**Hand-over after the clinic visit: round hydraulic table**

A group of rehabilitation clinics wants a round, foot-pumped hydraulic work table. Up to four people in wheelchairs share it for hand therapy. Other groups stand at it, so staff change the height several times a day, with their hands full. We expect to sell 300 a year.

What they need:

- Top between 1,100 and 1,350 mm across.
- Surface down to 740 mm or lower, with at least 180 mm of travel.
- Knee room by the accessibility rule: 685 mm clear height, 200 mm in from the edge, with the surface at 740 mm.
- Nothing on the floor wider than 650 mm, so that footrests can come in from any side.
- It lifts 80 kg spread over the top, and holds its height through a session.
- It stays upright with 450 N pressing down anywhere on the edge, at any height.
- Raising takes at most 250 N of foot force and 25 pushes for the full travel. Lowering takes at most 330 N.
- It sinks no faster than 80 mm/s loaded, and comes right down in 10 s empty.
- The top turns, to bring work round to a patient. Locked, it resists 75 N at the rim. Staff must not have to reach under it.
- At most 90 kg complete, since two porters move it.

The rooms are heated and have vinyl floors. Everything in reach is wiped with disinfectant daily, and wheelchair arms knock the edge. Oil on the floor would lose us the customer.

Works cost should be about 650 euros. We build it in our own machine and metal-furniture shop. There is no money for casting patterns or press dies, and one fitter assembles each table.

The designer's answer:

## What four wheelchairs and one leaning adult ask for

The top, its bracket and the ram come to about 48 kg, so 80 kg of goods puts 128 kg on the hydraulics. I rate the ram at 136 kg.

The harder case is 450 N on the edge. With a top of 1,219 mm, that is 450 × 0.61 = 274 N·m on whatever carries the top, and it acts at full height too. Knees and footrests want the middle of the table slim and the base small, while the edge load wants the base wide.

## One slim column

| Choice | Alternative | Why it loses | Chosen |
|---|---|---|---|
| Support | Four lifting legs | They stand where the footrests go, and four cylinders must keep level | One column |
| Ram position | On the column's axis | The pump then reaches 52 + 19 = 71 mm out, so the column needs a 142 mm bore and much larger blocks | Ram 21 mm off axis, pump 31 mm the other way, in 114.3 mm stock tube |
| Ram diameter | 25 mm | 2.6 MPa; the pump needs about 1,115 N, more than the step that guards lowering | 30 mm |
| | 40 mm | 6 mm a push: 30 pushes for 180 mm | |
| Base | 500 mm across | Tips at about 410 N | 584 mm |
| | 20 mm plate | 23 kg more, about 100 kg in all | 8 mm plate |
| Top | 25 mm board, about 22 kg | Tips at about 470 N, barely over the limit, and its cut edge meets disinfectant and knocks | 44.5 mm maple, about 37 kg |

The offset ram costs 21 mm of tipping lever, which the base has to cover.

## Ram and plunger against the foot

At 136 kg the 30 mm ram needs 1,334 N / 707 mm² = 1.89 MPa. I design the pressure parts for 3 MPa. A 22 mm plunger with a 20 mm pumping stroke lifts 20 × (22/30)² = 10.8 mm a push, so 203 mm takes 19 pushes.

With the brief's load, the plunger needs 675 N for pressure and about 143 N for its return spring. The pedal reaches about 310 mm and the rocker 60 mm, a ratio of 4.7 at the end of the stroke. That makes 818 / 4.7 = 174 N before friction.

## Up, down and lock on one pedal

A separate release lever and a hand lock would each add a mechanism, and a lock on the bracket means reaching under the top. I use the pedal's whole swing instead.

- **Short pushes raise.** At 20 mm the plunger's neck opens a spill hole and takes the load off the pedal.
- **Right down lowers.** At 21 mm the foot meets a release spring caged at 1,040 N, a step up to about 220 N at the pedal. Pushing through it brings a pin onto the delivery ball at 23.6 mm and lifts the ball off its seat. At 26 mm the rocker lands on the upper block. A 25 mm plunger would need about 1,015 N to pump, so the foot would hardly feel the step.
- **Lifted with the toe, it locks.** Two rollers on the rocker run over crowned buttons and spring the ears of a slit collar in by 0.7 mm each, so its bronze lining grips the ram. The rollers stop almost 3° past the crests and stay there.

A 1.2 mm orifice sets the sinking speed: about 40 mm/s empty and 40 × √(128/48) = 65 mm/s loaded. A 1.5 mm hole would give over 100 mm/s.

At full height two cross holes in the ram bridge its seal and drain to the reservoir, so more pumping does nothing. A guide ring stops the ram 2 mm higher.

The pedal's bar stays within 300 mm of the column's axis, inside the 325 mm radius that the floor limit allows.

## Taking the edge load down to the floor

The ram runs in a bush at the top of the column and on a guide ring at its own foot. Their centres are 297 mm apart at the lowest setting and 94 mm at full height. There each carries 274 / 0.094 = 2.9 kN. The ram sees 274 N·m / 2,630 mm³ = 104 MPa at the bush. The 6 mm roll-pin hole in its taper is weaker: up to 274 N·m / 1,670 mm³ = 164 MPa, before the notch effect. Yield and fatigue there must be worked out before release.

Two M8 tie bolts clamp the reservoir tube between the blocks, so the tube is also the column. Four M8 screws hold the lower block to the base plate.

Above, a 1:20 taper holds the bracket's socket on the ram. Four sloping arms carry a 530 mm square frame. Its corners end 245 mm inside the top's edge, which leaves the knee space free. Two round holes locate the maple, and six slots across the grain let it move.

## What 300 a year asks of the shapes

With no patterns or dies, the pieces come from bar, plate, tube and spun sheet. The cost aim decides the base: a plain steel plate carries the load, and only a 1.5 mm shell over it is chromed.

| Pieces | Material | Process | What it asks |
|---|---|---|---|
| Top | Maple | Glue, rout, paint the signs, varnish | Pilots drilled from below; signs routed from above, all with one 5 mm cutter |
| Top plate, base plate | S235 | Laser, powder coat | Stock thicknesses |
| Arms; socket | S235; S355 | Saw; turn and mill; weld together | Straight cuts, torch room |
| Shell, cover | DC01 | Spin, chrome | One wall thickness, holes cut afterwards |
| Blocks | 6061-T6 | Turn, mill, drill | Straight drillings, one plugged |
| Reservoir tube; pressure tube | S235, chromed; S355 | Turn; finish the pressure bore | Lead-ins for O-rings |
| Ram | C45 | Turn, grind, hard-chrome | Grinding stock |
| Barrel; plunger | Cast iron; 42CrMo4 | Turn, grind | A close fit instead of a seal |
| Piston rod, cam pins | 100Cr6 | Turn, harden, grind | Simple round shapes |
| Rocker, brake collar; pivots | 42CrMo4 | Mill; turn and mill | Cutter radii; collar slit last |
| Guide ring, lining; valve seats | Phosphor bronze; brass | Turn | Plain bores |
| Pedal | C45 | Bend, chrome | One bend radius |
| Springs; spring plates | Spring steel; 11SMnPb30 | Coil; turn | Coils that never close up; plain steps |
| Ram foot | Nitrile rubber | Cut from sheet | A flat disc |

Seals, guide bushes, cam followers, balls, circlips, pins, screws and the rubber rim are bought, and the grooves and holes follow their standard sizes.

## One fitter, from the floor up

1. Screw the lower block to the base plate; add plug, shell and rim.
2. Fit the valves and press in the barrel.
3. Add the pressure tube, return spring, plunger with its caged spring, and reservoir tube.
4. Build the upper block with seals, bushes, rod and ram; lower it on and tighten the tie bolts.
5. Fill with oil. The first full lift bleeds it through the bypass.
6. Fit rocker, pivots and brake, with shims picked for the locking force.
7. Fit cover, pedal, welded bracket and top.

## Check against the brief

- **Top:** met, 1,219 mm.
- **Height:** met, 711 mm at the lowest, 203 mm of travel.
- **Knee room:** met, 695 mm at a surface height of 740 mm. At the lowest setting it is only 666 mm, so wheelchair users need two pushes.
- **Floor width:** met, 584 mm.
- **80 kg:** met by calculation, 136 − 48 = 88 kg. Holding height is to be tested.
- **450 N on the edge:** met. On the worst side it tips over the steel plate's edge, 282 mm out, at (48 × 261 + 29 × 282) × 9.81 / 349 = 580 N. An adult who sits on the edge will tip it. So the top has four no-sitting signs near its edge, 80 mm across and a quarter turn apart, each to be read from outside. Daily wiping would wear off print on the surface, so they are routed 0.5 mm deep, painted red and varnished over. The instructions, still to be written, must repeat the warning in words. Signs don't stop everyone, so the hazard stays open: the clinics must be asked whether they are enough, or the base must be wider and heavier.
- **Raising:** 19 pushes, met. The force is estimated at 200 N with friction, to be tested.
- **Lowering force:** estimated at 320 N with friction, to be tested. That is only 10 N under the limit; if it comes out higher, the release spring must be caged at a lower force.
- **Sinking:** 65 mm/s loaded and 5 s empty by calculation, to be tested. With 450 N on the edge at full height, guide friction at 0.12 is about 700 N against 920 N of weight. Above about 0.16, before seal drag, the top would hang, and the guides would have to stand further apart at full height.
- **Lock:** estimated at 90 N at the rim with 2 to 3 mm of play, to be tested. Treading the pedal to change height frees it.
- **Mass:** met, about 77 kg.
- **Disinfectant, knocks on the edge and oil-tightness:** to be tested.
- **Vinyl floor:** not shown. Black EPDM can stain vinyl, so the rim needs a grade proven not to, or another material.
- **Cost:** not costed. Stock tube, the plain base plate, one pedal for three jobs and the lack of dies serve it.

design.py (build123d, millimetres) builds the pieces and their assembly, and ends with product, the parts list, where each made piece names the folder of its shop programs. Its other words: bodies: what moves as one, the first standing still; joins: how the copies of a body hold; joints: a tree, each at 0 in the pose drawn; holds_by: the pair that keeps a setting, or hand, or load; stops: copies that meet at the end of a range; followers: pushed along until they touch; springs: their two ends; order: each copy with the way it comes from, and how far; show: about six seconds of the product at work; in_place: wound, tied or threaded where it sits; limbs: a latch, tab or flap that bends as part of its piece; carries: the load of its use; yearly: how many are made in a year; spec: the ratings, loads, sizes and flows of such a product. Part 1 of 2:

FILE: design.py
"""Round hardwood work table on a foot-pumped hydraulic pedestal."""
from math import asin, cos, degrees, radians, sin, sqrt, tan

from build123d import *


# Top
LOWEST, STROKE, OVERRUN = 711, 203, 2  # surface height, its travel up to the bypass, and on to the stop
RAISED, SWIVEL = 34, 114
TOP_D, TOP_T = 1219, 44.5
TOP_EDGE, TOP_UNDER_EDGE = 6, 3
SCREW_PITCH, PILOT_D, PILOT_L = 242, 5.6, 37  # for 8 mm coach screws
SIGN_D, SIGN_AT, SIGN_W, SIGN_DEPTH = 80, 550, 5, 0.5  # no-sitting signs, routed with a 5 mm cutter
SIGN_HEAD = (13, 23)
SIGN_STROKES = [(13, 5, 18, 90), (-9, -7, 14, 0), (-16, -16, 18, 90),  # back, thigh and shin: middle, length and angle
                (-2, -14, 14, 0), (-2, -21, 14, 90)]  # the table under them

# Bracket
FRAME_W, FRAME_T, FRAME_R = 530, 5, 25  # top plate
FRAME_WINDOW, WINDOW_R, SLOT_L, SLOT_W = 360, 40, 20, 9
ARM_W, ARM_T, ARM_SLOPE = 40, 8, 43
SOCKET_D, SOCKET_H = 40, 55
TAPER, TAPER_L, DRAW_GAP = 1 / 20, 41, 3  # self-locking chair taper
RECESS_D, RECESS_L = 18, 6.5  # for the safety bolt
ROLL_PIN_D, ROLL_PIN_UP, NOTCH_W, NOTCH_L = 6, 6, 7, 12

# Base
BASE_D, RIM_W, RIM_H, RIM_R, RIM_FOOT_R = 584, 18, 17, 9, 3
RIM_LIP, RIM_GRIP = 4, 0.3
PLATE_D, PLATE_T = 564, 8
BASE_BOLT_PITCH, BASE_BOLT_L, SINK_D = 62, 25, 18  # ISO 10642 M8
SHEET_T = 1.5  # shell and cover
COLLAR_D, COLLAR_HOLE, SHELL_H = 129, 116, 55
SHELL_LINE = [(PLATE_D / 2, 0), (272, 0), (263, 8), (140, 14), (COLLAR_D / 2 - SHEET_T, 37),
              (COLLAR_D / 2 - SHEET_T, SHELL_H - SHEET_T), (COLLAR_HOLE / 2, SHELL_H - SHEET_T)]  # underside, rim to collar
SHELL_RADII = [4.5, 8, 200, 5.5, 3]

# Column and cover
COLUMN_D, COLUMN_L = 114.3, 214
COLUMN_WALL, COLUMN_SEAT, LEAD_IN = 4, 109, (0.7, 2)  # its ends are bored, with a lead-in across and along
COVER_D, COVER_H, COVER_R = 120, 90, 4.5
COVER_HOLE, COVER_SLOT, COVER_LAP = 32, 23, 2

# Ram
RAM_D, RAM_X = 30, -21
RAM_L, RAM_CLIP_TOP, CHROME = 410, 5, 0.025
RAM_END_D, RING_L, RING_PLAY = 28, 10, 0.08  # its lower end carries a guide ring
RING_HOLES, RING_HOLE_D, RING_PCD = 6, 2.5, 34.5  # oil passes through the ring
BYPASS_D, BYPASS_IN, BYPASS_OUT, DUCT_D, DUCT_L = 1.5, 17, 23, 8, 24
BAND_W, BAND_DEPTH, BAND_SLOPE = 2, 0.3, 15  # a polished relief that keeps the outlet's edge off the seal
FOOT_D, FOOT_T, FOOT_IN, FOOT_GRIP = 22, 8, 5, 0.6

# Pressure tube, and its seats and the column's in both blocks
TUBE_D, TUBE_BORE, TUBE_SPARE, TUBE_FLOAT = 48, 40, 2, 0.5
TUBE_GROOVE_D, TUBE_GROOVE_W, TUBE_GROOVE_AT = 43.8, 2.7, 6  # for O-ring 43 x 2
ORIFICE_D, ORIFICE_UP = 1.2, 5.5  # it lets the bare top sink at about 40 mm/s
SEAT_D, SEAT_L, SEAT_LEAD = 47, 16, 1
SPIGOT_D, SPIGOT_L = 108.9, 16
SPIGOT_GROOVE_D, SPIGOT_GROOVE_W = 104.3, 4  # for O-ring 104 x 3
TIE_Y, TIE_L, TIE_RECESS_D, TIE_RECESS_L = 40, 200, 15, 24  # ISO 4762 M8
PLUG_D, PLUG_L, PLUG_RECESS_D, PLUG_RECESS_L = 10, 8, 15, 5  # DIN 908 on a copper ring

# Lower block and valves
LOWER_D, LOWER_H, WELL_L = 114, 60, 55
PUMP_X, POCKET_D, POCKET_L = 31, 34, 20  # the barrel's pocket
PASSAGE_D = 5  # from the delivery valve to the pressure tube
INLET_Y, INLET_UP = -26.5, 5  # the suction valve's mouth stands clear of what settles
WINDOW_D, WINDOW_H, WINDOW_Y = 25, 5, -11  # its way to the barrel
VALVE_D, VALVE_L, VALVE_NOSE_D, VALVE_NOSE_L, THROAT_D, VALVE_KEY = 14, 16, 12.5, 4, 6, 6.1  # screwed in
CHAMBER_D, CHAMBER_L, BALL_D = 11, 17, 8
VALVE_WIRE, VALVE_COIL_D, VALVE_COILS, VALVE_FREE = 0.5, 6.5, 7, 13.5

# Pump
BARREL_D, BARREL_L, BARREL_IN, BARREL_FIT = 38, 66, 14, POCKET_D + 0.06
BARREL_NECK_D, BARREL_SHOULDER = 30, 36  # the return spring's seat
RELIEF_D, RELIEF_L, SPILL_D, SPILL_UP = 26, 24, 5, 31.5
PLUNGER_D, PLUNGER_L, PLUNGER_PLAY = 22, 139, 0.03
LAND_L, NECK_D, NECK_L, BODY_L, STEM_D = 20, 18, 16, 63, 16
TIP_D, TIP_L, TIP_OUT = 3, 30, 21  # ISO 8752 pin, which lifts the delivery ball
SPRING_PLATE_D, SPRING_PLATE_T, SPRING_PLATE_HOLE, HUB_D, HUB_L = 37, 4, 16.2, 20.5, 4
WIRE, COIL_D, COILS, FREE = 2.8, 36.5, 6, 84  # return spring, 90 to 150 N
RELEASE_WIRE, RELEASE_D, RELEASE_COILS, RELEASE_FREE = 5, 31, 8, 87  # release spring, caged at 1040 N
ROD_D, CLIP_END = 10, 3  # rod and stem reach so far past their circlips

# Upper block
NOSE_D, NOSE_L, FLANGE_D, FLANGE_T = 102, 30, 116.6, 9
BOSS_D, BOSS_H, BOSS_W, BOSS_FRONT, BOSS_R = 112, 54, 58, 2, 8  # the ram's guide
GUIDE_D, GUIDE_L, GUIDE_FLANGE_D, GUIDE_T, THROUGH_D = 34, 14, 42, 2, 31  # for a flanged bush 30 x 34 x 16
SEAL_UP, SEAL_D, SEAL_W = 19, 41, 4.2  # ISO 7425-2 groove for the pressure seal
ROOF_BEVEL = 1.5  # it keeps the guide ring's holes open to the bypass at the top stop
GLAND_W, CORD = 3.4, 2.5  # for the O-rings on ram and rod
BUSH_D, BUSH_L, BUSH_SINK, ROD_HOLE = 14, 10, 2, 10.5  # for sintered bushes 10 x 14 x 10
DRAIN_D, DRAIN_UP = 4, 27.5  # from the bypass to the reservoir
FILL_D, FILL_AT = 8, (15, -43)  # filler and vent

# Pedal, pivots and rocker
PEDAL_D, PEDAL_Y, PEDAL_HOLE = 14, 69, 14.2
PEDAL_TAIL, PEDAL_LEG, PEDAL_TOE, PEDAL_DROOP, PEDAL_CRANK = 16, 223, 96, 14.5, 25
PEDAL_R = 23  # the tightest bend that this rod takes
DIMPLE_D, DIMPLE_PILOT, DIMPLE_L = 5.5, 2, 3  # for ISO 4027 cone points
PIVOT_X, PIVOT_Z, PIVOT_D, PIVOT_END = -29, 305, 22, 82
SQUARE, JOURNAL_L = 12, 9.5
ROCKER_W, ROCKER_T, ROCKER_L, ROCKER_R, HORN_UP = 79, 24, 66.5, 20, 7  # its horns carry the rollers
ROCKER_GAP, BRIDGE_AT, BRIDGE_END, FORK_R, ROCKER_TILT = 59, 43, 62, 9, 18
CHANNEL_W, CHANNEL_R = 27, 4  # between the horns
PRESS, LOCK = 25, 14.5  # pedal angles: right down, and right up

# Swivel brake
BRAKE_D, BRAKE_SHIFT, BRAKE_T, BRAKE_R, SLIT = 48, 3, 14, 6.5, 3  # its rim is off centre, so that its back bends
EAR_W, EAR_ROOT_W, EAR_AT, EAR_END, LINING_D = 16, 37, 44, 64, 33
TAIL_W, ANCHOR_X, ANCHOR_D, ANCHOR_L, ANCHOR_FLOAT = 16, -28, 8, 30, 0.2  # ISO 7379
CAM_D, CAM_H, CAM_CROWN, CAM_SHANK_D, CAM_SHANK_L = 24, 3, 100, 8, 6
CAM_ARM, SQUEEZE, SHIM_T = 74.5, 0.7, 0.5  # from the pivots; each ear is sprung in so far, with 3.4 kN
ROLLER_D, ROLLER_W, ROLLER_RACE, ROLLER_FLANGE_D, ROLLER_FLANGE_T = 19, 11, 10, 15, 0.6  # cam follower KRV 19
STUD_D, STUD_L = 8, 20  # the last half is threaded

# Fits, edges and standard holes
PLAY, TIGHT, LIGHT = 0.04, 0.05, 0.03  # running fits, press fits and small press fits, all on the shaft
LEAD, BREAK = 1, 0.5  # chamfers
M4_CLEAR, M8_CLEAR, FINE_PITCH = 4.5, 9, 1
TAPPED = {4: (3.3, 9, 12), 5: (4.2, 12, 15), 6: (5, 13, 16), 8: (6.8, 20, 24), PLUG_D: (9, 10, 13)}  # core drill, thread depth, drill depth
CIRCLIPS = {RAM_END_D: (26.6, 1.5, 3.2, 4.7, 4, 4.2, 2), STEM_D: (15.2, 1, 2.2, 3.7, 3.4, 3.3, 1.7),
            ROD_D: (9.6, 1, 1.8, 3.3, 3, 2.4, 1.5)}  # DIN 471: groove, thickness, back, lug, its width, gap, holes

# Sizes that follow
COLUMN_BORE = COLUMN_D - 2 * COLUMN_WALL
RAM_FIT, RAM_END_FIT, ROD_FIT = RAM_D - PLAY - 2 * CHROME, RAM_END_D - PLAY, ROD_D - PLAY
TUBE_FIT, JOURNAL_FIT, SQUARE_FIT = SEAT_D - 2 * PLAY, ROD_D - 2 * PLAY, SQUARE - PLAY
PLUNGER_FIT, CAM_FIT, RING_FIT, LINING_FIT = PLUNGER_D - PLUNGER_PLAY, CAM_SHANK_D + LIGHT, TUBE_BORE - RING_PLAY, LINING_D - PLAY
SOCKET_DEPTH = TAPER_L + DRAW_GAP
TAPER_TIP, SOCKET_FLOOR_D = RAM_FIT - TAPER * TAPER_L, RAM_FIT - TAPER * SOCKET_DEPTH
RAM_END_L, BAND_RAMP = RAM_CLIP_TOP + RING_L, BAND_DEPTH / tan(radians(BAND_SLOPE))
TIP_HOLE_L = TIP_L - TIP_OUT
LEG_W = (ROCKER_W - ROCKER_GAP) / 2
PIVOT_L, PEDAL_AT = PIVOT_END - ROCKER_W / 2, PEDAL_Y - ROCKER_W / 2
CAM_RIM = CAM_H - CAM_CROWN + sqrt(CAM_CROWN**2 - (CAM_D / 2) ** 2)
DECK = NOSE_L + SPIGOT_L + FLANGE_T
UPPER_H = DECK + BOSS_H
ROD_BORE_L = BUSH_SINK + 2 * BUSH_L + GLAND_W
ANCHOR_SINK = ANCHOR_L - ANCHOR_FLOAT - BRAKE_T - GUIDE_T
PASSAGE_UP = LOWER_H - WELL_L + ORIFICE_UP
ROCKER_ARM = PUMP_X - PIVOT_X
SQUARE_TURN = ROCKER_TILT + PEDAL_DROOP
BALL_SINK = sqrt(BALL_D**2 - THROAT_D**2) / 2
VALVE_FITTED = CHAMBER_L - BALL_SINK - sqrt(BALL_D**2 - (VALVE_COIL_D - 2 * VALVE_WIRE) ** 2) / 2

# Heights above the floor
LOWER_Z = RIM_LIP + PLATE_T
LOWER_TOP = LOWER_Z + LOWER_H
COLUMN_Z = LOWER_TOP - SPIGOT_L
UPPER_Z = COLUMN_Z + COLUMN_L - SPIGOT_L - NOSE_L
DECK_Z = UPPER_Z + DECK
BRAKE_Z = UPPER_Z + UPPER_H + GUIDE_T
COVER_Z = COLUMN_Z + COLUMN_L - COVER_LAP
TUBE_Z = LOWER_TOP - WELL_L
BARREL_Z = LOWER_TOP - BARREL_IN
ROD_Z = UPPER_Z - CLIP_END
PLUNGER_Z = ROD_Z - PLUNGER_L
CAGE_Z, CAGE_TOP = PLUNGER_Z + BODY_L, ROD_Z - CLIP_END - CIRCLIPS[STEM_D][1]  # the spring plates' outer faces
RAM_Z = TUBE_Z + FOOT_T - FOOT_IN + RAISED
SOCKET_Z = RAM_Z + RAM_L - TAPER_L
TOP_Z = LOWEST + RAISED - TOP_T

TUBE_L = UPPER_Z + SEAT_L - TUBE_FLOAT - TUBE_Z
TUBE_RINGS = [WELL_L - TUBE_GROOVE_AT, TUBE_L - TUBE_GROOVE_AT]
NOSE_UP = PRESS + degrees(asin((DECK_Z + ROCKER_T / 2 - PIVOT_Z) / ROCKER_ARM))  # the rocker's nose at rest; pressed right down, it lands on the deck
FULL_TRAVEL = PIVOT_Z + ROCKER_ARM * sin(radians(NOSE_UP)) - ROCKER_T / 2 - DECK_Z
ROD_L = DECK_Z + FULL_TRAVEL - ROD_Z
PUMP_TRAVEL = PLUNGER_Z + LAND_L - BARREL_Z - RELIEF_L  # until the barrel spills
FREE_TRAVEL = CAGE_Z - BARREL_Z - BARREL_L  # until the release spring is felt
PUMP = NOSE_UP - degrees(asin(sin(radians(NOSE_UP)) - FREE_TRAVEL / ROCKER_ARM))  # the pedal's angle there
FITTED, RELEASE_FITTED = CAGE_Z - BARREL_Z - BARREL_SHOULDER, CAGE_TOP - CAGE_Z - 2 * SPRING_PLATE_T
ARM_L = (TOP_Z - FRAME_T - SOCKET_Z) / sin(radians(ARM_SLOPE))  # along its lower edge
LOCKED = radians(ROCKER_TILT + LOCK)
CHANNEL_FLOOR = (BRAKE_Z - PIVOT_Z - BRIDGE_END * sin(LOCKED)) / cos(LOCKED)
CAM_X = PIVOT_X - RAM_X + sqrt(CAM_ARM**2 - (BRAKE_Z + BRAKE_T / 2 - PIVOT_Z) ** 2)
ROLLER_Y = EAR_W / 2 + SHIM_T + CAM_H - SQUEEZE + ROLLER_D / 2
COVER_SCREW_Z = DECK_Z - FLANGE_T / 2
TOP_SCREWS = [(i * SCREW_PITCH, j * SCREW_PITCH) for i in (-1, 0, 1) for j in (-1, 0, 1) if i or j]
BASE_BOLTS = [(i * BASE_BOLT_PITCH / 2, j * BASE_BOLT_PITCH / 2) for i in (-1, 1) for j in (-1, 1)]
ROLLERS = [Location((ROCKER_L, s * ROLLER_Y, 0), (0, 90, 0)) for s in (-1, 1)]
TIE_BOLTS = [(0, -TIE_Y), (0, TIE_Y)]
VALVES = [(PUMP_X, 0, LOWER_H - POCKET_L, VALVE_L), (PUMP_X, INLET_Y, LOWER_H, VALVE_L - INLET_UP)]  # delivery, suction: mouth and depth of each seat's hole

UP, DOWN = (Align.CENTER, Align.CENTER, Align.MIN), (Align.CENTER, Align.CENTER, Align.MAX)


def bore(d, depth, *places):
    """Flat-bottomed holes that run down -z of each place."""
    with Locations(*places):
        Cylinder(d / 2, depth, align=DOWN, mode=Mode.SUBTRACT)


def tapped(d, *places):
    core, thread, drilled = TAPPED[d]
    bore(d, thread, *places)
    bore(core, drilled, *places)


def bevel(d, size, *places):
    """A chamfer on the mouth of each hole."""
    with Locations(*places):
        Cone(d / 2, d / 2 + size, size, align=DOWN, mode=Mode.SUBTRACT)


def turned(outline):
    """A half section of (diameter, height) corners, revolved about z."""
    with BuildPart() as body:
        with BuildSketch(Plane.XZ):
            Polygon(*[(d / 2, z) for d, z in outline], align=None)
        revolve(axis=Axis.Z)
    return body.part


def groove(d, floor_d, middle, width):
    """Corners of a groove in an outline that rises."""
    return [(d, middle - width / 2), (floor_d, middle - width / 2), (floor_d, middle + width / 2), (d, middle + width / 2)]


def clip_groove(d, top):
    floor_d, t = CIRCLIPS[round(d)][:2]
    return groove(d, floor_d, top - (t + 0.1) / 2, t + 0.1)


# Top and bracket

def make_top():
    """Butcher block, with its grain along x. Four signs near the edge, read from outside, forbid sitting on it."""
    with BuildPart() as top:
        Cylinder(TOP_D / 2, TOP_T, align=UP)
        fillet(top.edges().group_by(Axis.Z)[-1], TOP_EDGE)
        fillet(top.edges().group_by(Axis.Z)[0], TOP_UNDER_EDGE)
        with Locations(*TOP_SCREWS):
            Cylinder(PILOT_D / 2, PILOT_L, align=UP, mode=Mode.SUBTRACT)
        for a in range(0, 360, 90):
            with BuildSketch(Plane(Rot(0, 0, a) * Pos(0, -SIGN_AT, TOP_T))):
                Circle(SIGN_D / 2)
                Circle(SIGN_D / 2 - SIGN_W, mode=Mode.SUBTRACT)
                Rectangle(SIGN_D - SIGN_W, SIGN_W, rotation=-45)
                with Locations(SIGN_HEAD):
                    Circle(SIGN_W)
                for x, y, length, angle in SIGN_STROKES:
                    with Locations((x, y)):
                        SlotCenterToCenter(length, SIGN_W, rotation=angle)
            extrude(amount=-SIGN_DEPTH, mode=Mode.SUBTRACT)
    return top.part


def make_top_plate():
    """Two holes on the middle stave locate the top; slots let it swell across the grain."""
    with BuildPart() as plate:
        with BuildSketch():
            RectangleRounded(FRAME_W, FRAME_W, FRAME_R)
            RectangleRounded(FRAME_WINDOW, FRAME_WINDOW, WINDOW_R, mode=Mode.SUBTRACT)
            with Locations(*[p for p in TOP_SCREWS if not p[1]]):
                Circle(SLOT_W / 2, mode=Mode.SUBTRACT)
            with Locations(*[p for p in TOP_SCREWS if p[1]]):
                SlotOverall(SLOT_L, SLOT_W, rotation=90, mode=Mode.SUBTRACT)
        extrude(amount=FRAME_T)
    return plate.part


def make_arm():
    """Flat bar, mitred upright for the socket and level for the plate."""
    slope = tan(radians(ARM_SLOPE))
    with BuildPart() as arm:
        with BuildSketch():
            Polygon((0, 0), (ARM_L, 0), (ARM_L - ARM_W / slope, ARM_W), (ARM_W * slope, ARM_W), align=None)
        extrude(amount=ARM_T / 2, both=True)
    return arm.part


def make_socket():
    with BuildPart() as socket:
        Cylinder(SOCKET_D / 2, SOCKET_H, align=UP)
        Cone(RAM_FIT / 2, SOCKET_FLOOR_D / 2, SOCKET_DEPTH, align=UP, mode=Mode.SUBTRACT)
        bore(M8_CLEAR, SOCKET_H, (0, 0, SOCKET_H))
        bore(RECESS_D, RECESS_L, (0, 0, SOCKET_H))
        Box(NOTCH_W, SOCKET_D, NOTCH_L, align=UP, mode=Mode.SUBTRACT)
    return socket.part


# Ram

def band(d):
    """Corners of the relief round the bypass outlet, on a ram of this diameter."""
    low, high, floor_d = BYPASS_OUT - BAND_W / 2, BYPASS_OUT + BAND_W / 2, d - 2 * BAND_DEPTH
    return [(d, low - BAND_RAMP), (floor_d, low), (floor_d, high), (d, high + BAND_RAMP)]


def make_ram():
    """At full height the bypass bridges the pressure seal. Its inlet is then at the chamber's roof, so air drains first, then oil."""
    mouths = [Location((0, s * RAM_D / 2, RAM_L - TAPER_L + ROLL_PIN_UP), (-90 * s, 0, 0)) for s in (-1, 1)]
    with BuildPart() as ram:
        add(turned([(0, 0), (RAM_END_FIT - 2 * LEAD, 0), (RAM_END_FIT, LEAD), *clip_groove(RAM_END_FIT, RAM_CLIP_TOP), (RAM_END_FIT, RAM_END_L),
                    (RAM_FIT, RAM_END_L), *band(RAM_FIT), (RAM_FIT, RAM_L - TAPER_L), (TAPER_TIP, RAM_L), (0, RAM_L)]))
        chamfer(ram.edges().group_by(Axis.Z)[-1], LEAD)
        Cylinder(FOOT_D / 2, FOOT_IN, align=UP, mode=Mode.SUBTRACT)
        Cylinder(DUCT_D / 2, DUCT_L, align=UP, mode=Mode.SUBTRACT)
        bore(BYPASS_D, RAM_D / 2, *[Plane.YZ.shift_origin((0, 0, z)).offset(RAM_D / 2) for z in (BYPASS_IN, BYPASS_OUT)])
        bore(ROLL_PIN_D, RAM_D, mouths[0])
        bevel(ROLL_PIN_D, LEAD, *mouths)
        tapped(8, (0, 0, RAM_L))
    return ram.part


def make_guide_ring():
    """The ram's lower bearing, which runs in oil in the honed pressure tube."""
    with BuildPart() as ring:
        Cylinder(RING_FIT / 2, RING_L, align=UP)
        chamfer(ring.edges().filter_by(GeomType.CIRCLE), BREAK)
        bore(RAM_END_D, RING_L, (0, 0, RING_L))
        with PolarLocations(RING_PCD / 2, RING_HOLES):
            bore(RING_HOLE_D, RING_L, (0, 0, RING_L))
    return ring.part


def make_ram_foot():
    """It also shuts the duct."""
    with BuildPart() as foot:
        Cylinder((FOOT_D + FOOT_GRIP) / 2, FOOT_T, align=UP)
    return foot.part


# Base

def shell_line():
    return FilletPolyline(*SHELL_LINE, radius=SHELL_RADII, mode=Mode.PRIVATE).wire()


def make_base_shell():
    section = Face(shell_line().offset_2d(SHEET_T, side=Side.RIGHT))
    with BuildPart() as shell:
        with BuildSketch(Plane.XZ):
            add(section)
        revolve(axis=Axis.Z)
    return shell.part


def make_base_plate():
    with BuildPart() as plate:
        Cylinder(PLATE_D / 2, PLATE_T, align=UP)
        with Locations(Plane.XY.reverse()), Locations(*BASE_BOLTS):
            CounterSinkHole(M8_CLEAR / 2, SINK_D / 2, PLATE_T, 90)
    return plate.part

def make_rim_ring():
    """U-channel edge trim, joined to a ring and stretched over plate and shell."""
    with BuildPart() as ring:
        with BuildSketch(Plane.XZ) as section:
            with Locations((BASE_D / 2, 0)):
                Rectangle(RIM_W, RIM_H, align=(Align.MAX, Align.MIN))
            fillet(section.vertices().group_by(Axis.X)[-1].sort_by(Axis.Y)[-1], RIM_R)
            fillet(section.vertices().group_by(Axis.X)[-1].sort_by(Axis.Y)[0], RIM_FOOT_R)
            with Locations((PLATE_D / 2, RIM_LIP)):
                Rectangle(RIM_W, PLATE_T + SHEET_T - RIM_GRIP, align=(Align.MAX, Align.MIN), mode=Mode.SUBTRACT)
        revolve(axis=Axis.Z)
    return ring.part


# Pump body

def tube_seat(place, depth):
    """A bore for the pressure tube, with a 30 degree lead-in for its O-ring."""
    bore(SEAT_D, depth, place)
    with Locations(place):
        Cone(SEAT_D / 2, SEAT_D / 2 + SEAT_LEAD, SEAT_LEAD / tan(radians(30)), align=DOWN, mode=Mode.SUBTRACT)

def make_lower_block():
    shoulder = LOWER_H - SPIGOT_L
    side = Plane.YZ.shift_origin((0, 0, PASSAGE_UP)).offset(LOWER_D / 2)
    with BuildPart() as block:
        add(turned([(0, 0), (LOWER_D - 2 * LEAD, 0), (LOWER_D, LEAD), (LOWER_D, shoulder), (SPIGOT_D, shoulder),
                    *groove(SPIGOT_D, SPIGOT_GROOVE_D, LOWER_H - SPIGOT_L / 2, SPIGOT_GROOVE_W),
                    (SPIGOT_D, LOWER_H - LEAD), (SPIGOT_D - 2 * LEAD, LOWER_H), (0, LOWER_H)]))
        tube_seat(Location((RAM_X, 0, LOWER_H)), WELL_L)
        bore(POCKET_D, POCKET_L, (PUMP_X, 0, LOWER_H))
        for x, y, z, depth in VALVES:
            bore(VALVE_D, depth - VALVE_NOSE_L / 2, (x, y, z))
            bore(VALVE_D - FINE_PITCH, depth, (x, y, z))
            bore(CHAMBER_D, depth + CHAMBER_L, (x, y, z))
        bore(WINDOW_D, WINDOW_H, (PUMP_X, WINDOW_Y, LOWER_H - POCKET_L + WINDOW_H))  # suction valve to barrel
        bore(PASSAGE_D, LOWER_D / 2 - RAM_X, side)  # delivery valve to ram
        bore(PLUG_RECESS_D, PLUG_RECESS_L, side)
        tapped(PLUG_D, side.offset(-PLUG_RECESS_L))
        tapped(8, *[(x, y, LOWER_H) for x, y in TIE_BOLTS])
        tapped(8, *[Location((x, y, 0), (180, 0, 0)) for x, y in BASE_BOLTS])
    return block.part


def make_upper_block():
    flange = NOSE_L + SPIGOT_L
    with BuildPart() as block:
        add(turned([(0, 0), (NOSE_D - 2 * LEAD, 0), (NOSE_D, LEAD), (NOSE_D, NOSE_L), (SPIGOT_D - 2 * LEAD, NOSE_L),
                    (SPIGOT_D, NOSE_L + LEAD), *groove(SPIGOT_D, SPIGOT_GROOVE_D, flange - SPIGOT_L / 2, SPIGOT_GROOVE_W),
                    (SPIGOT_D, flange), (FLANGE_D, flange), (FLANGE_D, DECK), (0, DECK)]))
        with BuildSketch(Plane.XY.offset(DECK)) as boss:
            with Locations((BOSS_FRONT, 0)):
                Rectangle(BOSS_D, BOSS_W, align=(Align.MAX, Align.CENTER))
            fillet(boss.vertices().group_by(Axis.X)[-1], BOSS_R)
            Circle(BOSS_D / 2, mode=Mode.INTERSECT)
        extrude(amount=BOSS_H)
        # ram: tube seat, pressure seal, bypass and guide
        bore(THROUGH_D, UPPER_H, (RAM_X, 0, UPPER_H))
        tube_seat(Location((RAM_X, 0, 0), (180, 0, 0)), SEAT_L)
        bevel(THROUGH_D, ROOF_BEVEL, Location((RAM_X, 0, SEAT_L), (180, 0, 0)))
        bore(SEAL_D, SEAL_W, (RAM_X, 0, SEAL_UP + SEAL_W))
        bore(GUIDE_D, GUIDE_L + GLAND_W, (RAM_X, 0, UPPER_H))
        bevel(GUIDE_D, GUIDE_T, (RAM_X, 0, UPPER_H))
        bore(DRAIN_D, NOSE_D / 2 + RAM_X, Location((-NOSE_D / 2, 0, DRAIN_UP), (0, -90, 0)))
        # piston rod
        bore(ROD_HOLE, DECK, (PUMP_X, 0, DECK))
        bore(BUSH_D, ROD_BORE_L, (PUMP_X, 0, DECK))
        bevel(BUSH_D, LEAD, (PUMP_X, 0, DECK))
        # pivots, tie bolts, filler and screws
        bore(BUSH_D, BUSH_L, *[Location((PIVOT_X, s * BOSS_W / 2, PIVOT_Z - UPPER_Z), (-90 * s, 0, 0)) for s in (-1, 1)])
        bore(M8_CLEAR, DECK, *[(x, y, DECK) for x, y in TIE_BOLTS])
        bore(TIE_RECESS_D, TIE_RECESS_L, *[(x, y, DECK) for x, y in TIE_BOLTS])
        bore(FILL_D, DECK, (*FILL_AT, DECK))
        tapped(PLUG_D, (*FILL_AT, DECK))
        bore(ANCHOR_D, ANCHOR_SINK, (RAM_X + ANCHOR_X, 0, UPPER_H))
        tapped(6, (RAM_X + ANCHOR_X, 0, UPPER_H - ANCHOR_SINK))
        tapped(4, Location((-FLANGE_D / 2, 0, COVER_SCREW_Z - UPPER_Z), (0, -90, 0)))
    return block.part


def make_reservoir_tube():
    across, along = LEAD_IN
    end = [(COLUMN_D, 0), (COLUMN_SEAT + 2 * across, 0), (COLUMN_SEAT, along), (COLUMN_SEAT, SPIGOT_L + LEAD), (COLUMN_BORE, SPIGOT_L + LEAD)]
    with BuildPart() as tube:
        add(turned([(d, COLUMN_L - z) for d, z in end] + end[::-1]))
    return tube.part


def make_pressure_tube():
    """Oil from the passage runs round the lowest groove, and in or out by the orifice."""
    low, high = WELL_L + TUBE_SPARE, TUBE_L - SEAT_L - TUBE_SPARE
    lower_ring, upper_ring = [groove(TUBE_FIT, TUBE_GROOVE_D, z, TUBE_GROOVE_W) for z in TUBE_RINGS]
    with BuildPart() as tube:
        add(turned([(TUBE_BORE, 0), (TUBE_FIT - 2 * BREAK, 0), (TUBE_FIT, BREAK), *groove(TUBE_FIT, TUBE_GROOVE_D, ORIFICE_UP, PASSAGE_D), *lower_ring,
                    (TUBE_FIT, low), (TUBE_D, low), (TUBE_D, high), (TUBE_FIT, high), *upper_ring,
                    (TUBE_FIT, TUBE_L - BREAK), (TUBE_FIT - 2 * BREAK, TUBE_L), (TUBE_BORE, TUBE_L)]))
        bore(ORIFICE_D, TUBE_D / 2, Plane.YZ.shift_origin((0, 0, ORIFICE_UP)).offset(TUBE_D / 2))
    return tube.part


def make_cover():
    with BuildPart() as cover:
        Cylinder(COVER_D / 2, COVER_H, align=UP)
        fillet(cover.edges().group_by(Axis.Z)[-1], COVER_R)
        offset(amount=-SHEET_T, openings=cover.faces().sort_by(Axis.Z)[0])
        bore(COVER_HOLE, COVER_H, (RAM_X, 0, COVER_H))
        with BuildSketch(Plane.XZ):  # slots that drop over the pivots
            with Locations((PIVOT_X, 0)):
                SlotCenterToCenter(2 * (PIVOT_Z - COVER_Z), COVER_SLOT, rotation=90)
        extrude(amount=COVER_D, both=True, mode=Mode.SUBTRACT)
        bore(M4_CLEAR, 2 * SHEET_T, Location((-COVER_D / 2, 0, COVER_SCREW_Z - COVER_Z), (0, -90, 0)))
    return cover.part


# Pump and valves

def make_barrel():
    """At the end of a stroke the plunger's land enters the relief: oil passes it to the spill hole, and the pedal is free of the load."""
    with BuildPart() as barrel:
        add(turned([(RELIEF_D, 0), (BARREL_FIT - 2 * BREAK, 0), (BARREL_FIT, 3 * BREAK), (BARREL_FIT, BARREL_IN), (BARREL_D, BARREL_IN),
                    (BARREL_D, BARREL_SHOULDER), (BARREL_NECK_D, BARREL_SHOULDER), (BARREL_NECK_D, BARREL_L),
                    (PLUNGER_D + 2 * BREAK, BARREL_L), (PLUNGER_D, BARREL_L - BREAK), (PLUNGER_D, RELIEF_L), (RELIEF_D, RELIEF_L)]))
        bore(SPILL_D, BARREL_D / 2, Location((-BARREL_D / 2, 0, SPILL_UP), (0, -90, 0)))
    return barrel.part


def make_plunger():
    with BuildPart() as plunger:
        add(turned([(0, 0), (PLUNGER_FIT - 2 * BREAK, 0), (PLUNGER_FIT, BREAK), *groove(PLUNGER_FIT, NECK_D, LAND_L + NECK_L / 2, NECK_L),
                    (PLUNGER_FIT, BODY_L), (STEM_D, BODY_L), *clip_groove(STEM_D, PLUNGER_L - CLIP_END + 0.1),
                    (STEM_D, PLUNGER_L - BREAK), (STEM_D - 2 * BREAK, PLUNGER_L), (0, PLUNGER_L)]))
        Cylinder(TIP_D / 2, TIP_HOLE_L, align=UP, mode=Mode.SUBTRACT)
    return plunger.part


def make_spring_plate():
    """Two cage the release spring on the plunger's stem. The lower one lands on the barrel and ends the pumping stroke;
    after lowering, the oil that it has shut in damps the pedal's return."""
    top = SPRING_PLATE_T + HUB_L
    with BuildPart() as plate:
        Cylinder(SPRING_PLATE_D / 2, SPRING_PLATE_T, align=UP)
        Cylinder(HUB_D / 2, top, align=UP)
        bore(SPRING_PLATE_HOLE, top, (0, 0, top))
    return plate.part


def make_piston_rod():
    with BuildPart() as rod:
        add(turned([(0, 0), (ROD_FIT, 0), *clip_groove(ROD_FIT, CLIP_END), (ROD_FIT, ROD_L), (0, ROD_L)]))
        chamfer(rod.edges().group_by(Axis.Z)[0] + rod.edges().group_by(Axis.Z)[-1], BREAK)
    return rod.part


def make_valve_seat():
    """Its nose seats on the chamber's rim, and the throat's lower edge is coined with a ball."""
    with BuildPart() as seat:
        add(turned([(THROAT_D, 0), (VALVE_NOSE_D, 0), (VALVE_NOSE_D, VALVE_NOSE_L - LEAD), (VALVE_D, VALVE_NOSE_L),
                    (VALVE_D, VALVE_L - BREAK), (VALVE_D - 2 * BREAK, VALVE_L), (THROAT_D, VALVE_L)]))
        with BuildSketch(Plane.XY.offset(VALVE_L)):
            RegularPolygon(VALVE_KEY / 2, 6, major_radius=False)
        extrude(amount=-VALVE_KEY, mode=Mode.SUBTRACT)
    return seat.part


def make_sleeve(d, hole, length):
    with BuildPart() as sleeve:
        Cylinder(d / 2, length, align=UP)
        bore(hole, length, (0, 0, length))
    return sleeve.part


def make_return_spring():
    return make_sleeve(COIL_D, COIL_D - 2 * WIRE, FITTED)


def make_release_spring():
    return make_sleeve(RELEASE_D, RELEASE_D - 2 * RELEASE_WIRE, RELEASE_FITTED)


def make_valve_spring():
    return make_sleeve(VALVE_COIL_D, VALVE_COIL_D - 2 * VALVE_WIRE, VALVE_FITTED)


# Pedal and swivel brake

def make_pedal():
    """Its legs lie along x, and the pivot axis is y."""
    toe = Vector(PEDAL_LEG + PEDAL_TOE * cos(radians(PEDAL_CRANK)), 0, PEDAL_TOE * sin(radians(PEDAL_CRANK)))
    leg = [Vector(-PEDAL_TAIL, 0, 0), Vector(PEDAL_LEG, 0, 0), toe]
    across = Vector(0, PEDAL_Y, 0)
    dimples = [Location((0, s * (PEDAL_Y + PEDAL_D / 2), 0), (-90 * s, 0, 0)) for s in (-1, 1)]
    with BuildPart() as pedal:
        with BuildLine() as path:
            FilletPolyline(*[p - across for p in leg], *[p + across for p in reversed(leg)], radius=PEDAL_R)
        with BuildSketch(Plane(leg[0] - across, z_dir=(1, 0, 0))):
            Circle(PEDAL_D / 2)
        sweep(path=path.wire())
        chamfer(pedal.edges().group_by(Axis.X)[0], LEAD)
        with Locations(*dimples):
            CounterSinkHole(DIMPLE_PILOT / 2, DIMPLE_D / 2, DIMPLE_L, 90)
    return pedal.part


def make_pivot():
    """Its journal runs in the upper block, its square drives the rocker, its head takes a pedal leg."""
    with BuildPart() as pivot:
        Cylinder(PIVOT_D / 2, PIVOT_L, align=UP)
        chamfer(pivot.edges().group_by(Axis.Z)[-1], LEAD)
        Box(SQUARE_FIT, SQUARE_FIT, LEG_W, align=DOWN)
        Cylinder(JOURNAL_FIT / 2, LEG_W + JOURNAL_L, align=DOWN)
        chamfer(pivot.edges().group_by(Axis.Z)[0], BREAK)
        bore(PEDAL_HOLE, PIVOT_D, Location((PIVOT_D / 2, 0, PEDAL_AT), (0, 90, 0)))
        bore(6, PIVOT_L - PEDAL_AT, (0, 0, PIVOT_L))
    return pivot.part


def rocker_screws():
    """Where a set screw enters each hub, square to a flat of the pivot."""
    return [Rot(0, SQUARE_TURN, 0) * Location((-ROCKER_T / 2, s * (ROCKER_GAP + LEG_W) / 2, 0), (0, -90, 0)) for s in (-1, 1)]


def rocker_side():
    """The hub, a leg that ends in a horn, and the round nose under it."""
    with BuildSketch() as side:
        Circle(ROCKER_T / 2)
        with Locations((0, HORN_UP)):
            Rectangle(ROCKER_L, HORN_UP + ROCKER_T / 2, align=(Align.MIN, Align.MAX))
        with PolarLocations(ROCKER_ARM, 1, NOSE_UP - ROCKER_TILT):
            Circle(ROCKER_T / 2)
        split(bisect_by=Plane.YZ.offset(ROCKER_L), keep=Keep.BOTTOM)
        fillet(side.vertices().filter_by_position(Axis.X, 1, ROCKER_ARM), ROCKER_R)
    return side.sketch


def make_rocker():
    """A fork about the ram guide. Its hardened nose bears across the piston rod's flat end, greased."""
    with BuildPart() as rocker:
        with BuildSketch(Plane.XZ):
            add(rocker_side())
        extrude(amount=ROCKER_W / 2, both=True)
        with BuildSketch():
            RectangleRounded(2 * BRIDGE_AT, ROCKER_GAP, FORK_R)
            with Locations((BRIDGE_END, 0)):
                RectangleRounded(ROCKER_L, CHANNEL_W, CHANNEL_R, align=(Align.MIN, Align.CENTER))
        extrude(amount=ROCKER_T, both=True, mode=Mode.SUBTRACT)
        with BuildSketch(Plane.YZ):
            with Locations((0, CHANNEL_FLOOR)):
                RectangleRounded(CHANNEL_W, ROCKER_T, CHANNEL_R, align=(Align.CENTER, Align.MIN))
        extrude(amount=ROCKER_L, mode=Mode.SUBTRACT)
        Box(SQUARE, ROCKER_W, SQUARE, rotation=(0, SQUARE_TURN, 0), mode=Mode.SUBTRACT)
        bore(5, ROCKER_T / 2, *rocker_screws())
        bore(STUD_D, ROCKER_L - BRIDGE_AT + STUD_D / 2, *ROLLERS)
    return rocker.part


def make_cam_pin():
    """A crowned button on each ear. The rollers ride over its crest and stay beyond it until the pedal is trodden down."""
    with BuildPart() as pin:
        with BuildSketch(Plane.XZ):
            with BuildLine():
                flank = Polyline((0, CAM_H), (0, -CAM_SHANK_L), (CAM_FIT / 2 - BREAK, -CAM_SHANK_L), (CAM_FIT / 2, BREAK - CAM_SHANK_L),
                                 (CAM_FIT / 2, 0), (CAM_D / 2, 0), (CAM_D / 2, CAM_RIM))
                RadiusArc(flank @ 1, flank @ 0, -CAM_CROWN)
            make_face()
        revolve(axis=Axis.Z)
    return pin.part


def brake_plan(radius=BRAKE_R):
    with BuildSketch() as plan:
        with Locations((BRAKE_SHIFT, 0)):
            Circle(BRAKE_D / 2)
        half = [(0, EAR_ROOT_W / 2), (EAR_AT, EAR_W / 2), (EAR_END, EAR_W / 2)]
        Polygon(*[(x, -y) for x, y in half], *reversed(half), align=None)
        with Locations((ANCHOR_X / 2, 0)):
            SlotCenterToCenter(-ANCHOR_X, TAIL_W)
        fillet(plan.vertices().filter_by(lambda v: ANCHOR_X + 1 < v.X < EAR_END - 1 and abs(v.Y) > 1), radius)
    return plan.sketch


def make_brake_collar():
    """A split collar on one close-fitting anchor. Its long ears are the springs that keep its grip, and it opens by itself."""
    with BuildPart() as collar:
        extrude(brake_plan(), amount=BRAKE_T / 2, both=True)
        bore(LINING_D, BRAKE_T, (0, 0, BRAKE_T / 2))
        bore(ANCHOR_D, BRAKE_T, (ANCHOR_X, 0, BRAKE_T / 2))
        bore(CAM_SHANK_D, EAR_W, Location((CAM_X, EAR_W / 2, 0), (-90, 0, 0)))
        Box(EAR_END, SLIT, BRAKE_T, align=(Align.MIN, Align.CENTER, Align.CENTER), mode=Mode.SUBTRACT)
    return collar.part


def make_brake_lining():
    with BuildPart() as lining:
        add(make_sleeve(LINING_FIT, RAM_D, BRAKE_T))
        chamfer(lining.edges().filter_by(GeomType.CIRCLE).group_by(SortBy.RADIUS)[0], BREAK)
        Box(LINING_D, SLIT, BRAKE_T, align=(Align.MIN, Align.CENTER, Align.MIN), mode=Mode.SUBTRACT)
    return lining.part


# Bought parts

def make_screw(d, length, head, key, point=0.6):
    """head: its outline, from the underside up."""
    with BuildPart() as screw:
        add(turned([(0, -length), (d - 2 * point, -length), (d, point - length), *head, (0, head[-1][1])]))
        with BuildSketch(Plane.XY.offset(head[-1][1])):
            RegularPolygon(key / 2, 6, major_radius=False)
        extrude(amount=-0.45 * d, mode=Mode.SUBTRACT)
    return screw.part


def make_cap_screw(d, length, head_d, key):
    return make_screw(d, length, [(d, 0), (head_d, 0), (head_d, 0.9 * d), (0.9 * head_d, d)], key)


def make_button_screw(d, length, head_d, key):
    return make_screw(d, length, [(d, 0), (head_d, 0), (head_d, 0.08 * d), (0.9 * head_d, 0.22 * d), (0.41 * head_d + 0.3, 0.55 * d)], key)


def make_coach_screw(d=8, length=40, across=13, head=5.5):
    with BuildPart() as screw:
        add(turned([(0, -length), (d / 4, -length), (d, d - length), (d, 0), (0, 0)]))
        with BuildSketch():
            RegularPolygon(across / 2, 6, major_radius=False)
        extrude(amount=head)
    return screw.part


def make_o_ring(hole, cord):
    with BuildPart() as ring:
        Torus((hole + cord) / 2, cord / 2)
    return ring.part

def make_circlip(d):
    floor_d, t, back, lug, wide, gap, hole = CIRCLIPS[d]
    r, across = floor_d / 2, (gap + wide) / 2
    down = sqrt((r + lug - hole) ** 2 - across**2)
    with BuildPart() as clip:
        with BuildSketch() as flat:
            with Locations((0, 0.2 * back)):
                Circle(r + 0.8 * back)
            with Locations((-across, -0.6 * r), (across, -0.6 * r)):
                Rectangle(wide, r + lug, align=(Align.CENTER, Align.MAX))
            Circle(r + lug, mode=Mode.INTERSECT)
            Circle(r, mode=Mode.SUBTRACT)
            Rectangle(gap, r + 2 * lug, align=(Align.CENTER, Align.MAX), mode=Mode.SUBTRACT)
            fillet(flat.vertices(), 0.15 * back)
            with Locations((-across, -down), (across, -down)):
                Circle(hole / 2, mode=Mode.SUBTRACT)
        extrude(amount=t)
    return clip.part


def make_spring_pin(d, length, taper):
    with BuildPart() as pin:
        Cylinder(d / 2, length, align=DOWN)
        chamfer(pin.edges().filter_by(GeomType.CIRCLE), taper, 0.1 * d)
        bore(0.6 * d, length, (0, 0, 0))
        Box(0.12 * d, d, length, align=(Align.CENTER, Align.MAX, Align.MAX), mode=Mode.SUBTRACT)
    return pin.part


def make_shoulder_screw(d=ANCHOR_D - LIGHT, length=ANCHOR_L, m=6, thread=11, neck_d=4.6, neck=2.6, head_d=13, head=5.5):
    return make_screw(m, thread, [(m, -neck), (neck_d, -neck), (neck_d, 0), (d, 0), (d, length), (head_d, length), (head_d, length + head)], 4)

def make_roller_stud():
    t, top = ROLLER_FLANGE_T, ROLLER_FLANGE_T + ROLLER_W
    return make_screw(STUD_D, STUD_L, [(STUD_D, 0), (ROLLER_FLANGE_D, 0), (ROLLER_FLANGE_D, t), (ROLLER_RACE, t),
                                       (ROLLER_RACE, top), (ROLLER_FLANGE_D, top), (ROLLER_FLANGE_D, top + t)], 4)


def make_guide_bush():
    return turned([(RAM_D, -GUIDE_L), (GUIDE_D + TIGHT, -GUIDE_L), (GUIDE_D + TIGHT, 0), (GUIDE_FLANGE_D, 0), (GUIDE_FLANGE_D, GUIDE_T), (RAM_D, GUIDE_T)])


def make_ram_seal(hole=29.4, back=35.6, width=4, ring=35, cord=3.5):
    """A hard slipper ring, which bridges the bypass outlet, on an O-ring."""
    with BuildPart() as seal:
        Cylinder(back / 2, width)
        Cylinder(hole / 2, width, mode=Mode.SUBTRACT)
        add(make_o_ring(ring, cord))
    return seal.part


def make_breather():
    with BuildPart() as breather:
        add(make_screw(PLUG_D, PLUG_L, [(PLUG_D, 0)], 5))
        bore(4, PLUG_L, (0, 0, 0))  # a sintered filter fills this hole
    return breather.part


if __name__ == "__main__":
    ram_at = Location((RAM_X, 0, 0), (0, 0, SWIVEL))
    pivot_at = Pos(PIVOT_X, 0, PIVOT_Z)
    rocker_at, pedal_at = pivot_at * Rot(0, -ROCKER_TILT, 0), pivot_at * Rot(0, PEDAL_DROOP, 0)
    sides = [Rot(90, 0, 0), Rot(-90, 0, 0)]  # z points to -y, and to +y
    seats = [Pos(x, y, LOWER_Z + z - depth) for x, y, z, depth in VALVES]
    guide_top, tie_z = UPPER_Z + UPPER_H, DECK_Z - TIE_RECESS_L
    recess_z, brake_at = SOCKET_Z + SOCKET_H - RECESS_L, Pos(RAM_X, 0, BRAKE_Z + BRAKE_T / 2)
    ears = [brake_at * side * Pos(CAM_X, 0, EAR_W / 2) for side in sides]
    plug_at = Location((LOWER_D / 2 - PLUG_RECESS_L, 0, LOWER_Z + PASSAGE_UP), (0, 90, 0))

    arm, pivot, cam_pin, valve_seat, valve_spring = make_arm(), make_pivot(), make_cam_pin(), make_valve_seat(), make_valve_spring()
    ball, spring_plate, shim = Sphere(BALL_D / 2), make_spring_plate(), make_sleeve(14, 8.1, SHIM_T)
    stud, roller = make_roller_stud(), make_sleeve(ROLLER_D, ROLLER_RACE + PLAY, ROLLER_W - 2 * PLAY)
    bush = make_sleeve(BUSH_D + LIGHT, ROD_D, BUSH_L)
    column_ring, tube_ring = make_o_ring(104, 3), make_o_ring(43, 2)
    tie_bolt, copper_ring = make_cap_screw(8, TIE_L, 13, 6), make_sleeve(12, 8.2, 1)
    base_bolt = make_screw(8, BASE_BOLT_L, [(8, -4.96), (17.92, 0)], 5)
    pedal_screw, rocker_screw = make_screw(6, 8, [(6, 0)], 3, point=2.25), make_screw(5, 6, [(5, 0)], 2.5)
    coach_screw, wide_washer = make_coach_screw(), make_sleeve(24, 8.4, 2)

    assembly = Compound(children=[
        Pos(0, 0, RIM_LIP) * make_base_plate(),  # Base plate-1
        Pos(0, 0, LOWER_Z) * make_base_shell(),  # Base shell-1
        Pos(0, 0, 0) * make_rim_ring(),  # Rim ring-1
        *[Location((x, y, RIM_LIP + 0.04), (180, 0, 0)) * base_bolt for x, y in BASE_BOLTS],  # Base bolt
        Pos(0, 0, LOWER_Z) * make_lower_block(),  # Lower block-1
        *[seat * valve_seat for seat in seats],  # Valve seat
        *[seat * Pos(0, 0, -BALL_SINK) * ball for seat in seats],  # Valve ball
        *[seat * Pos(0, 0, -CHAMBER_L) * valve_spring for seat in seats],  # Valve spring
        plug_at * make_sleeve(13.5, 10.2, 1),  # Plug ring-1
        plug_at * Pos(0, 0, 1) * make_screw(PLUG_D, PLUG_L, [(PLUG_D, 0), (14, 0), (14, 3)], 5),  # Plug-1
        Pos(*FILL_AT, DECK_Z - 0.3) * make_breather(),  # Breather-1
        Pos(PUMP_X, 0, BARREL_Z) * make_barrel(),  # Barrel-1
        Pos(PUMP_X, 0, BARREL_Z + BARREL_SHOULDER) * make_return_spring(),  # Return spring-1
        Pos(PUMP_X, 0, PLUNGER_Z) * make_plunger(),  # Plunger-1
        *[Location((PUMP_X, 0, z), (a, 0, 0)) * spring_plate for z, a in ((CAGE_Z, 0), (CAGE_TOP, 180))],  # Spring plate
        Pos(PUMP_X, 0, CAGE_Z + SPRING_PLATE_T) * make_release_spring(),  # Release spring-1
        Pos(PUMP_X, 0, CAGE_TOP) * make_circlip(STEM_D),  # Stem circlip-1
        Pos(PUMP_X, 0, PLUNGER_Z + TIP_HOLE_L) * make_spring_pin(TIP_D, TIP_L, 0.6),  # Plunger tip-1
        Pos(PUMP_X, 0, ROD_Z) * make_piston_rod(),  # Piston rod-1
        Pos(PUMP_X, 0, UPPER_Z - CIRCLIPS[ROD_D][1]) * make_circlip(ROD_D),  # Rod circlip-1
        Pos(RAM_X, 0, TUBE_Z) * make_pressure_tube(),  # Pressure tube-1
        *[Pos(RAM_X, 0, TUBE_Z + z) * tube_ring for z in TUBE_RINGS],  # Tube O-ring
        Pos(0, 0, COLUMN_Z) * make_reservoir_tube(),  # Reservoir tube-1
        *[Pos(0, 0, COLUMN_Z + z) * column_ring for z in (SPIGOT_L / 2, COLUMN_L - SPIGOT_L / 2)],  # Column O-ring
        Pos(0, 0, UPPER_Z) * make_upper_block(),  # Upper block-1
        Pos(RAM_X, 0, guide_top) * make_guide_bush(),  # Guide bush-1
        Pos(RAM_X, 0, UPPER_Z + SEAL_UP + SEAL_W / 2) * make_ram_seal(),  # Ram seal-1
        Pos(RAM_X, 0, guide_top - GUIDE_L - GLAND_W / 2) * make_o_ring(RAM_D - 0.5, CORD),  # Top seal-1
        *[Pos(PUMP_X, 0, DECK_Z - z) * bush for z in (ROD_BORE_L, BUSH_SINK + BUSH_L)],  # Bush
        *[pivot_at * side * Pos(0, 0, BOSS_W / 2 - BUSH_L) * bush for side in sides],  # Bush
        Pos(PUMP_X, 0, DECK_Z - BUSH_SINK - BUSH_L - GLAND_W / 2) * make_o_ring(ROD_D - 0.5, CORD),  # Rod seal-1
        *[Pos(x, y, tie_z) * copper_ring for x, y in TIE_BOLTS],  # Copper ring
        *[Pos(x, y, tie_z + 1) * tie_bolt for x, y in TIE_BOLTS],  # Tie bolt
        rocker_at * make_rocker(),  # Rocker-1
        *[rocker_at * place * stud for place in ROLLERS],  # Roller stud
        *[rocker_at * place * Pos(0, 0, ROLLER_FLANGE_T + PLAY) * roller for place in ROLLERS],  # Roller
        *[rocker_at * place * Pos(0, 0, (SQUARE_FIT - SQUARE) / 2) * rocker_screw for place in rocker_screws()],  # Rocker screw
        *[pedal_at * side * Pos(0, 0, ROCKER_W / 2) * pivot for side in sides],  # Pivot
        pedal_at * make_pedal(),  # Pedal-1
        *[pedal_at * side * Pos(0, 0, PIVOT_END) * pedal_screw for side in sides],  # Pedal screw
        brake_at * make_brake_collar(),  # Brake collar-1
        Pos(RAM_X, 0, BRAKE_Z) * make_brake_lining(),  # Brake lining-1
        *[ear * shim for ear in ears],  # Shim
        *[ear * Pos(0, 0, SHIM_T) * cam_pin for ear in ears],  # Cam pin
        Pos(RAM_X + ANCHOR_X, 0, guide_top - ANCHOR_SINK) * make_shoulder_screw(),  # Anchor screw-1
        Pos(0, 0, COVER_Z) * make_cover(),  # Cover-1
        Location((-COVER_D / 2, 0, COVER_SCREW_Z), (0, -90, 0)) * make_button_screw(4, 8, 7.6, 2.5),  # Cover screw-1
        ram_at * Pos(0, 0, RAM_Z) * make_ram(),  # Ram-1
        ram_at * Pos(0, 0, RAM_Z + RAM_CLIP_TOP) * make_guide_ring(),  # Guide ring-1
        ram_at * Pos(0, 0, RAM_Z + RAM_CLIP_TOP - CIRCLIPS[RAM_END_D][1]) * make_circlip(RAM_END_D),  # Ram circlip-1
        ram_at * Pos(0, 0, RAM_Z + FOOT_IN - FOOT_T) * make_ram_foot(),  # Ram foot-1
        ram_at * Location((0, -SOCKET_D / 2, SOCKET_Z + ROLL_PIN_UP), (90, 0, 0)) * make_spring_pin(ROLL_PIN_D, SOCKET_D, 1.3),  # Roll pin-1
        ram_at * Pos(0, 0, SOCKET_Z) * make_socket(),  # Socket-1
        ram_at * Pos(0, 0, recess_z) * make_sleeve(16, 8.4, 1.6),  # Safety washer-1
        ram_at * Pos(0, 0, recess_z + 1.6) * make_button_screw(8, 20, 14, 5),  # Safety bolt-1
        *[ram_at * Rot(0, 0, a) * Location((SOCKET_D / 2, 0, SOCKET_Z), (90, 0, ARM_SLOPE)) * arm for a in range(45, 360, 90)],  # Arm
        ram_at * Pos(0, 0, TOP_Z - FRAME_T) * make_top_plate(),  # Top plate-1
        ram_at * Pos(0, 0, TOP_Z) * make_top(),  # Top-1
        *[ram_at * Pos(x, y, TOP_Z - FRAME_T - 2) * wide_washer for x, y in TOP_SCREWS],  # Top washer
        *[ram_at * Location((x, y, TOP_Z - FRAME_T - 2), (180, 0, 0)) * coach_screw for x, y in TOP_SCREWS],  # Coach screw
    ])


def copies(name, count):
    return [f"{name}-{n + 1}" for n in range(count)]


def put(names, way=(0, 0, 1), travel=30):
    return {"put": names if isinstance(names, list) else [names], "from": list(way), "travel": travel}


def made(name, material, finish):
    return {name: {"folder": name.lower().replace(" ", "_"), "material": material, "finish": finish}}


ARMS = copies("Arm", 4)
BELOW, FRONT, BACK, BEHIND = (0, 0, -1), (0, -1, 0), (0, 1, 0), (-1, 0, 0)
ALONG_LEGS = Vector(1, 0, 0).rotate(Axis.Y, PEDAL_DROOP)
ALONG_ROCKER = Vector(1, 0, 0).rotate(Axis.Y, -ROCKER_TILT)
SEAT_Z = [LOWER_Z + z - depth for x, y, z, depth in VALVES]
BALL_LIFT = FULL_TRAVEL - (PLUNGER_Z - TIP_OUT - (SEAT_Z[0] - BALL_SINK + BALL_D / 2))
STEP = PUMP_TRAVEL * (PLUNGER_D / RAM_D) ** 2  # the lift of one stroke
RAM_PORT, SPILL_PORT = [RAM_X, 0, TUBE_Z + ORIFICE_UP], [PUMP_X - BARREL_D / 2 - 2, 0, BARREL_Z + SPILL_UP]
EAR_ROOT = BRAKE_D / 2
NITRILE = {"material": "rubber NBR", "finish": "black rubber"}
CIRCLIP = {"material": "spring steel", "finish": "blackened spring steel", "flexible": True}
FOLLOWER = {"bought": "stud cam follower KRV 19 PP, 19 x 11, M8, full complement of needles, 7.8 kN static", "material": "bearing steel 100Cr6", "finish": "steel"}

product = {
    "name": "Round hydraulic work table",
    "yearly": 300,
    "pieces": {
        **made("Top", "maple", "maple"),  # its signs are painted red before it is varnished
        **made("Top plate", "mild steel S235", "black paint"),
        **made("Arm", "mild steel S235", "black paint"),
        **made("Socket", "structural steel S355", "black paint"),
        **made("Ram", "steel C45", "chrome"),
        **made("Guide ring", "phosphor bronze", "bronze"),
        **made("Ram foot", "rubber NBR", "black rubber"),
        **made("Base shell", "steel DC01", "chrome"),
        **made("Base plate", "mild steel S235", "black paint"),
        **made("Lower block", "aluminium 6061-T6", "aluminium"),
        **made("Upper block", "aluminium 6061-T6", "aluminium"),
        **made("Reservoir tube", "mild steel S235", "chrome"),
        **made("Pressure tube", "structural steel S355", "steel"),
        **made("Cover", "steel DC01", "chrome"),
        **made("Barrel", "cast iron", "cast iron"),
        **made("Plunger", "alloy steel 42CrMo4", "steel"),
        **made("Spring plate", "free-cutting steel 11SMnPb30", "steel"),
        **made("Piston rod", "bearing steel 100Cr6", "steel"),
        **made("Valve seat", "brass C360", "brass"),
        **made("Return spring", "spring steel", "steel"),
        **made("Release spring", "spring steel", "steel"),
        **made("Valve spring", "spring steel", "steel"),
        **made("Pedal", "steel C45", "chrome"),
        **made("Pivot", "alloy steel 42CrMo4", "chrome"),
        **made("Rocker", "alloy steel 42CrMo4", "blackened steel"),
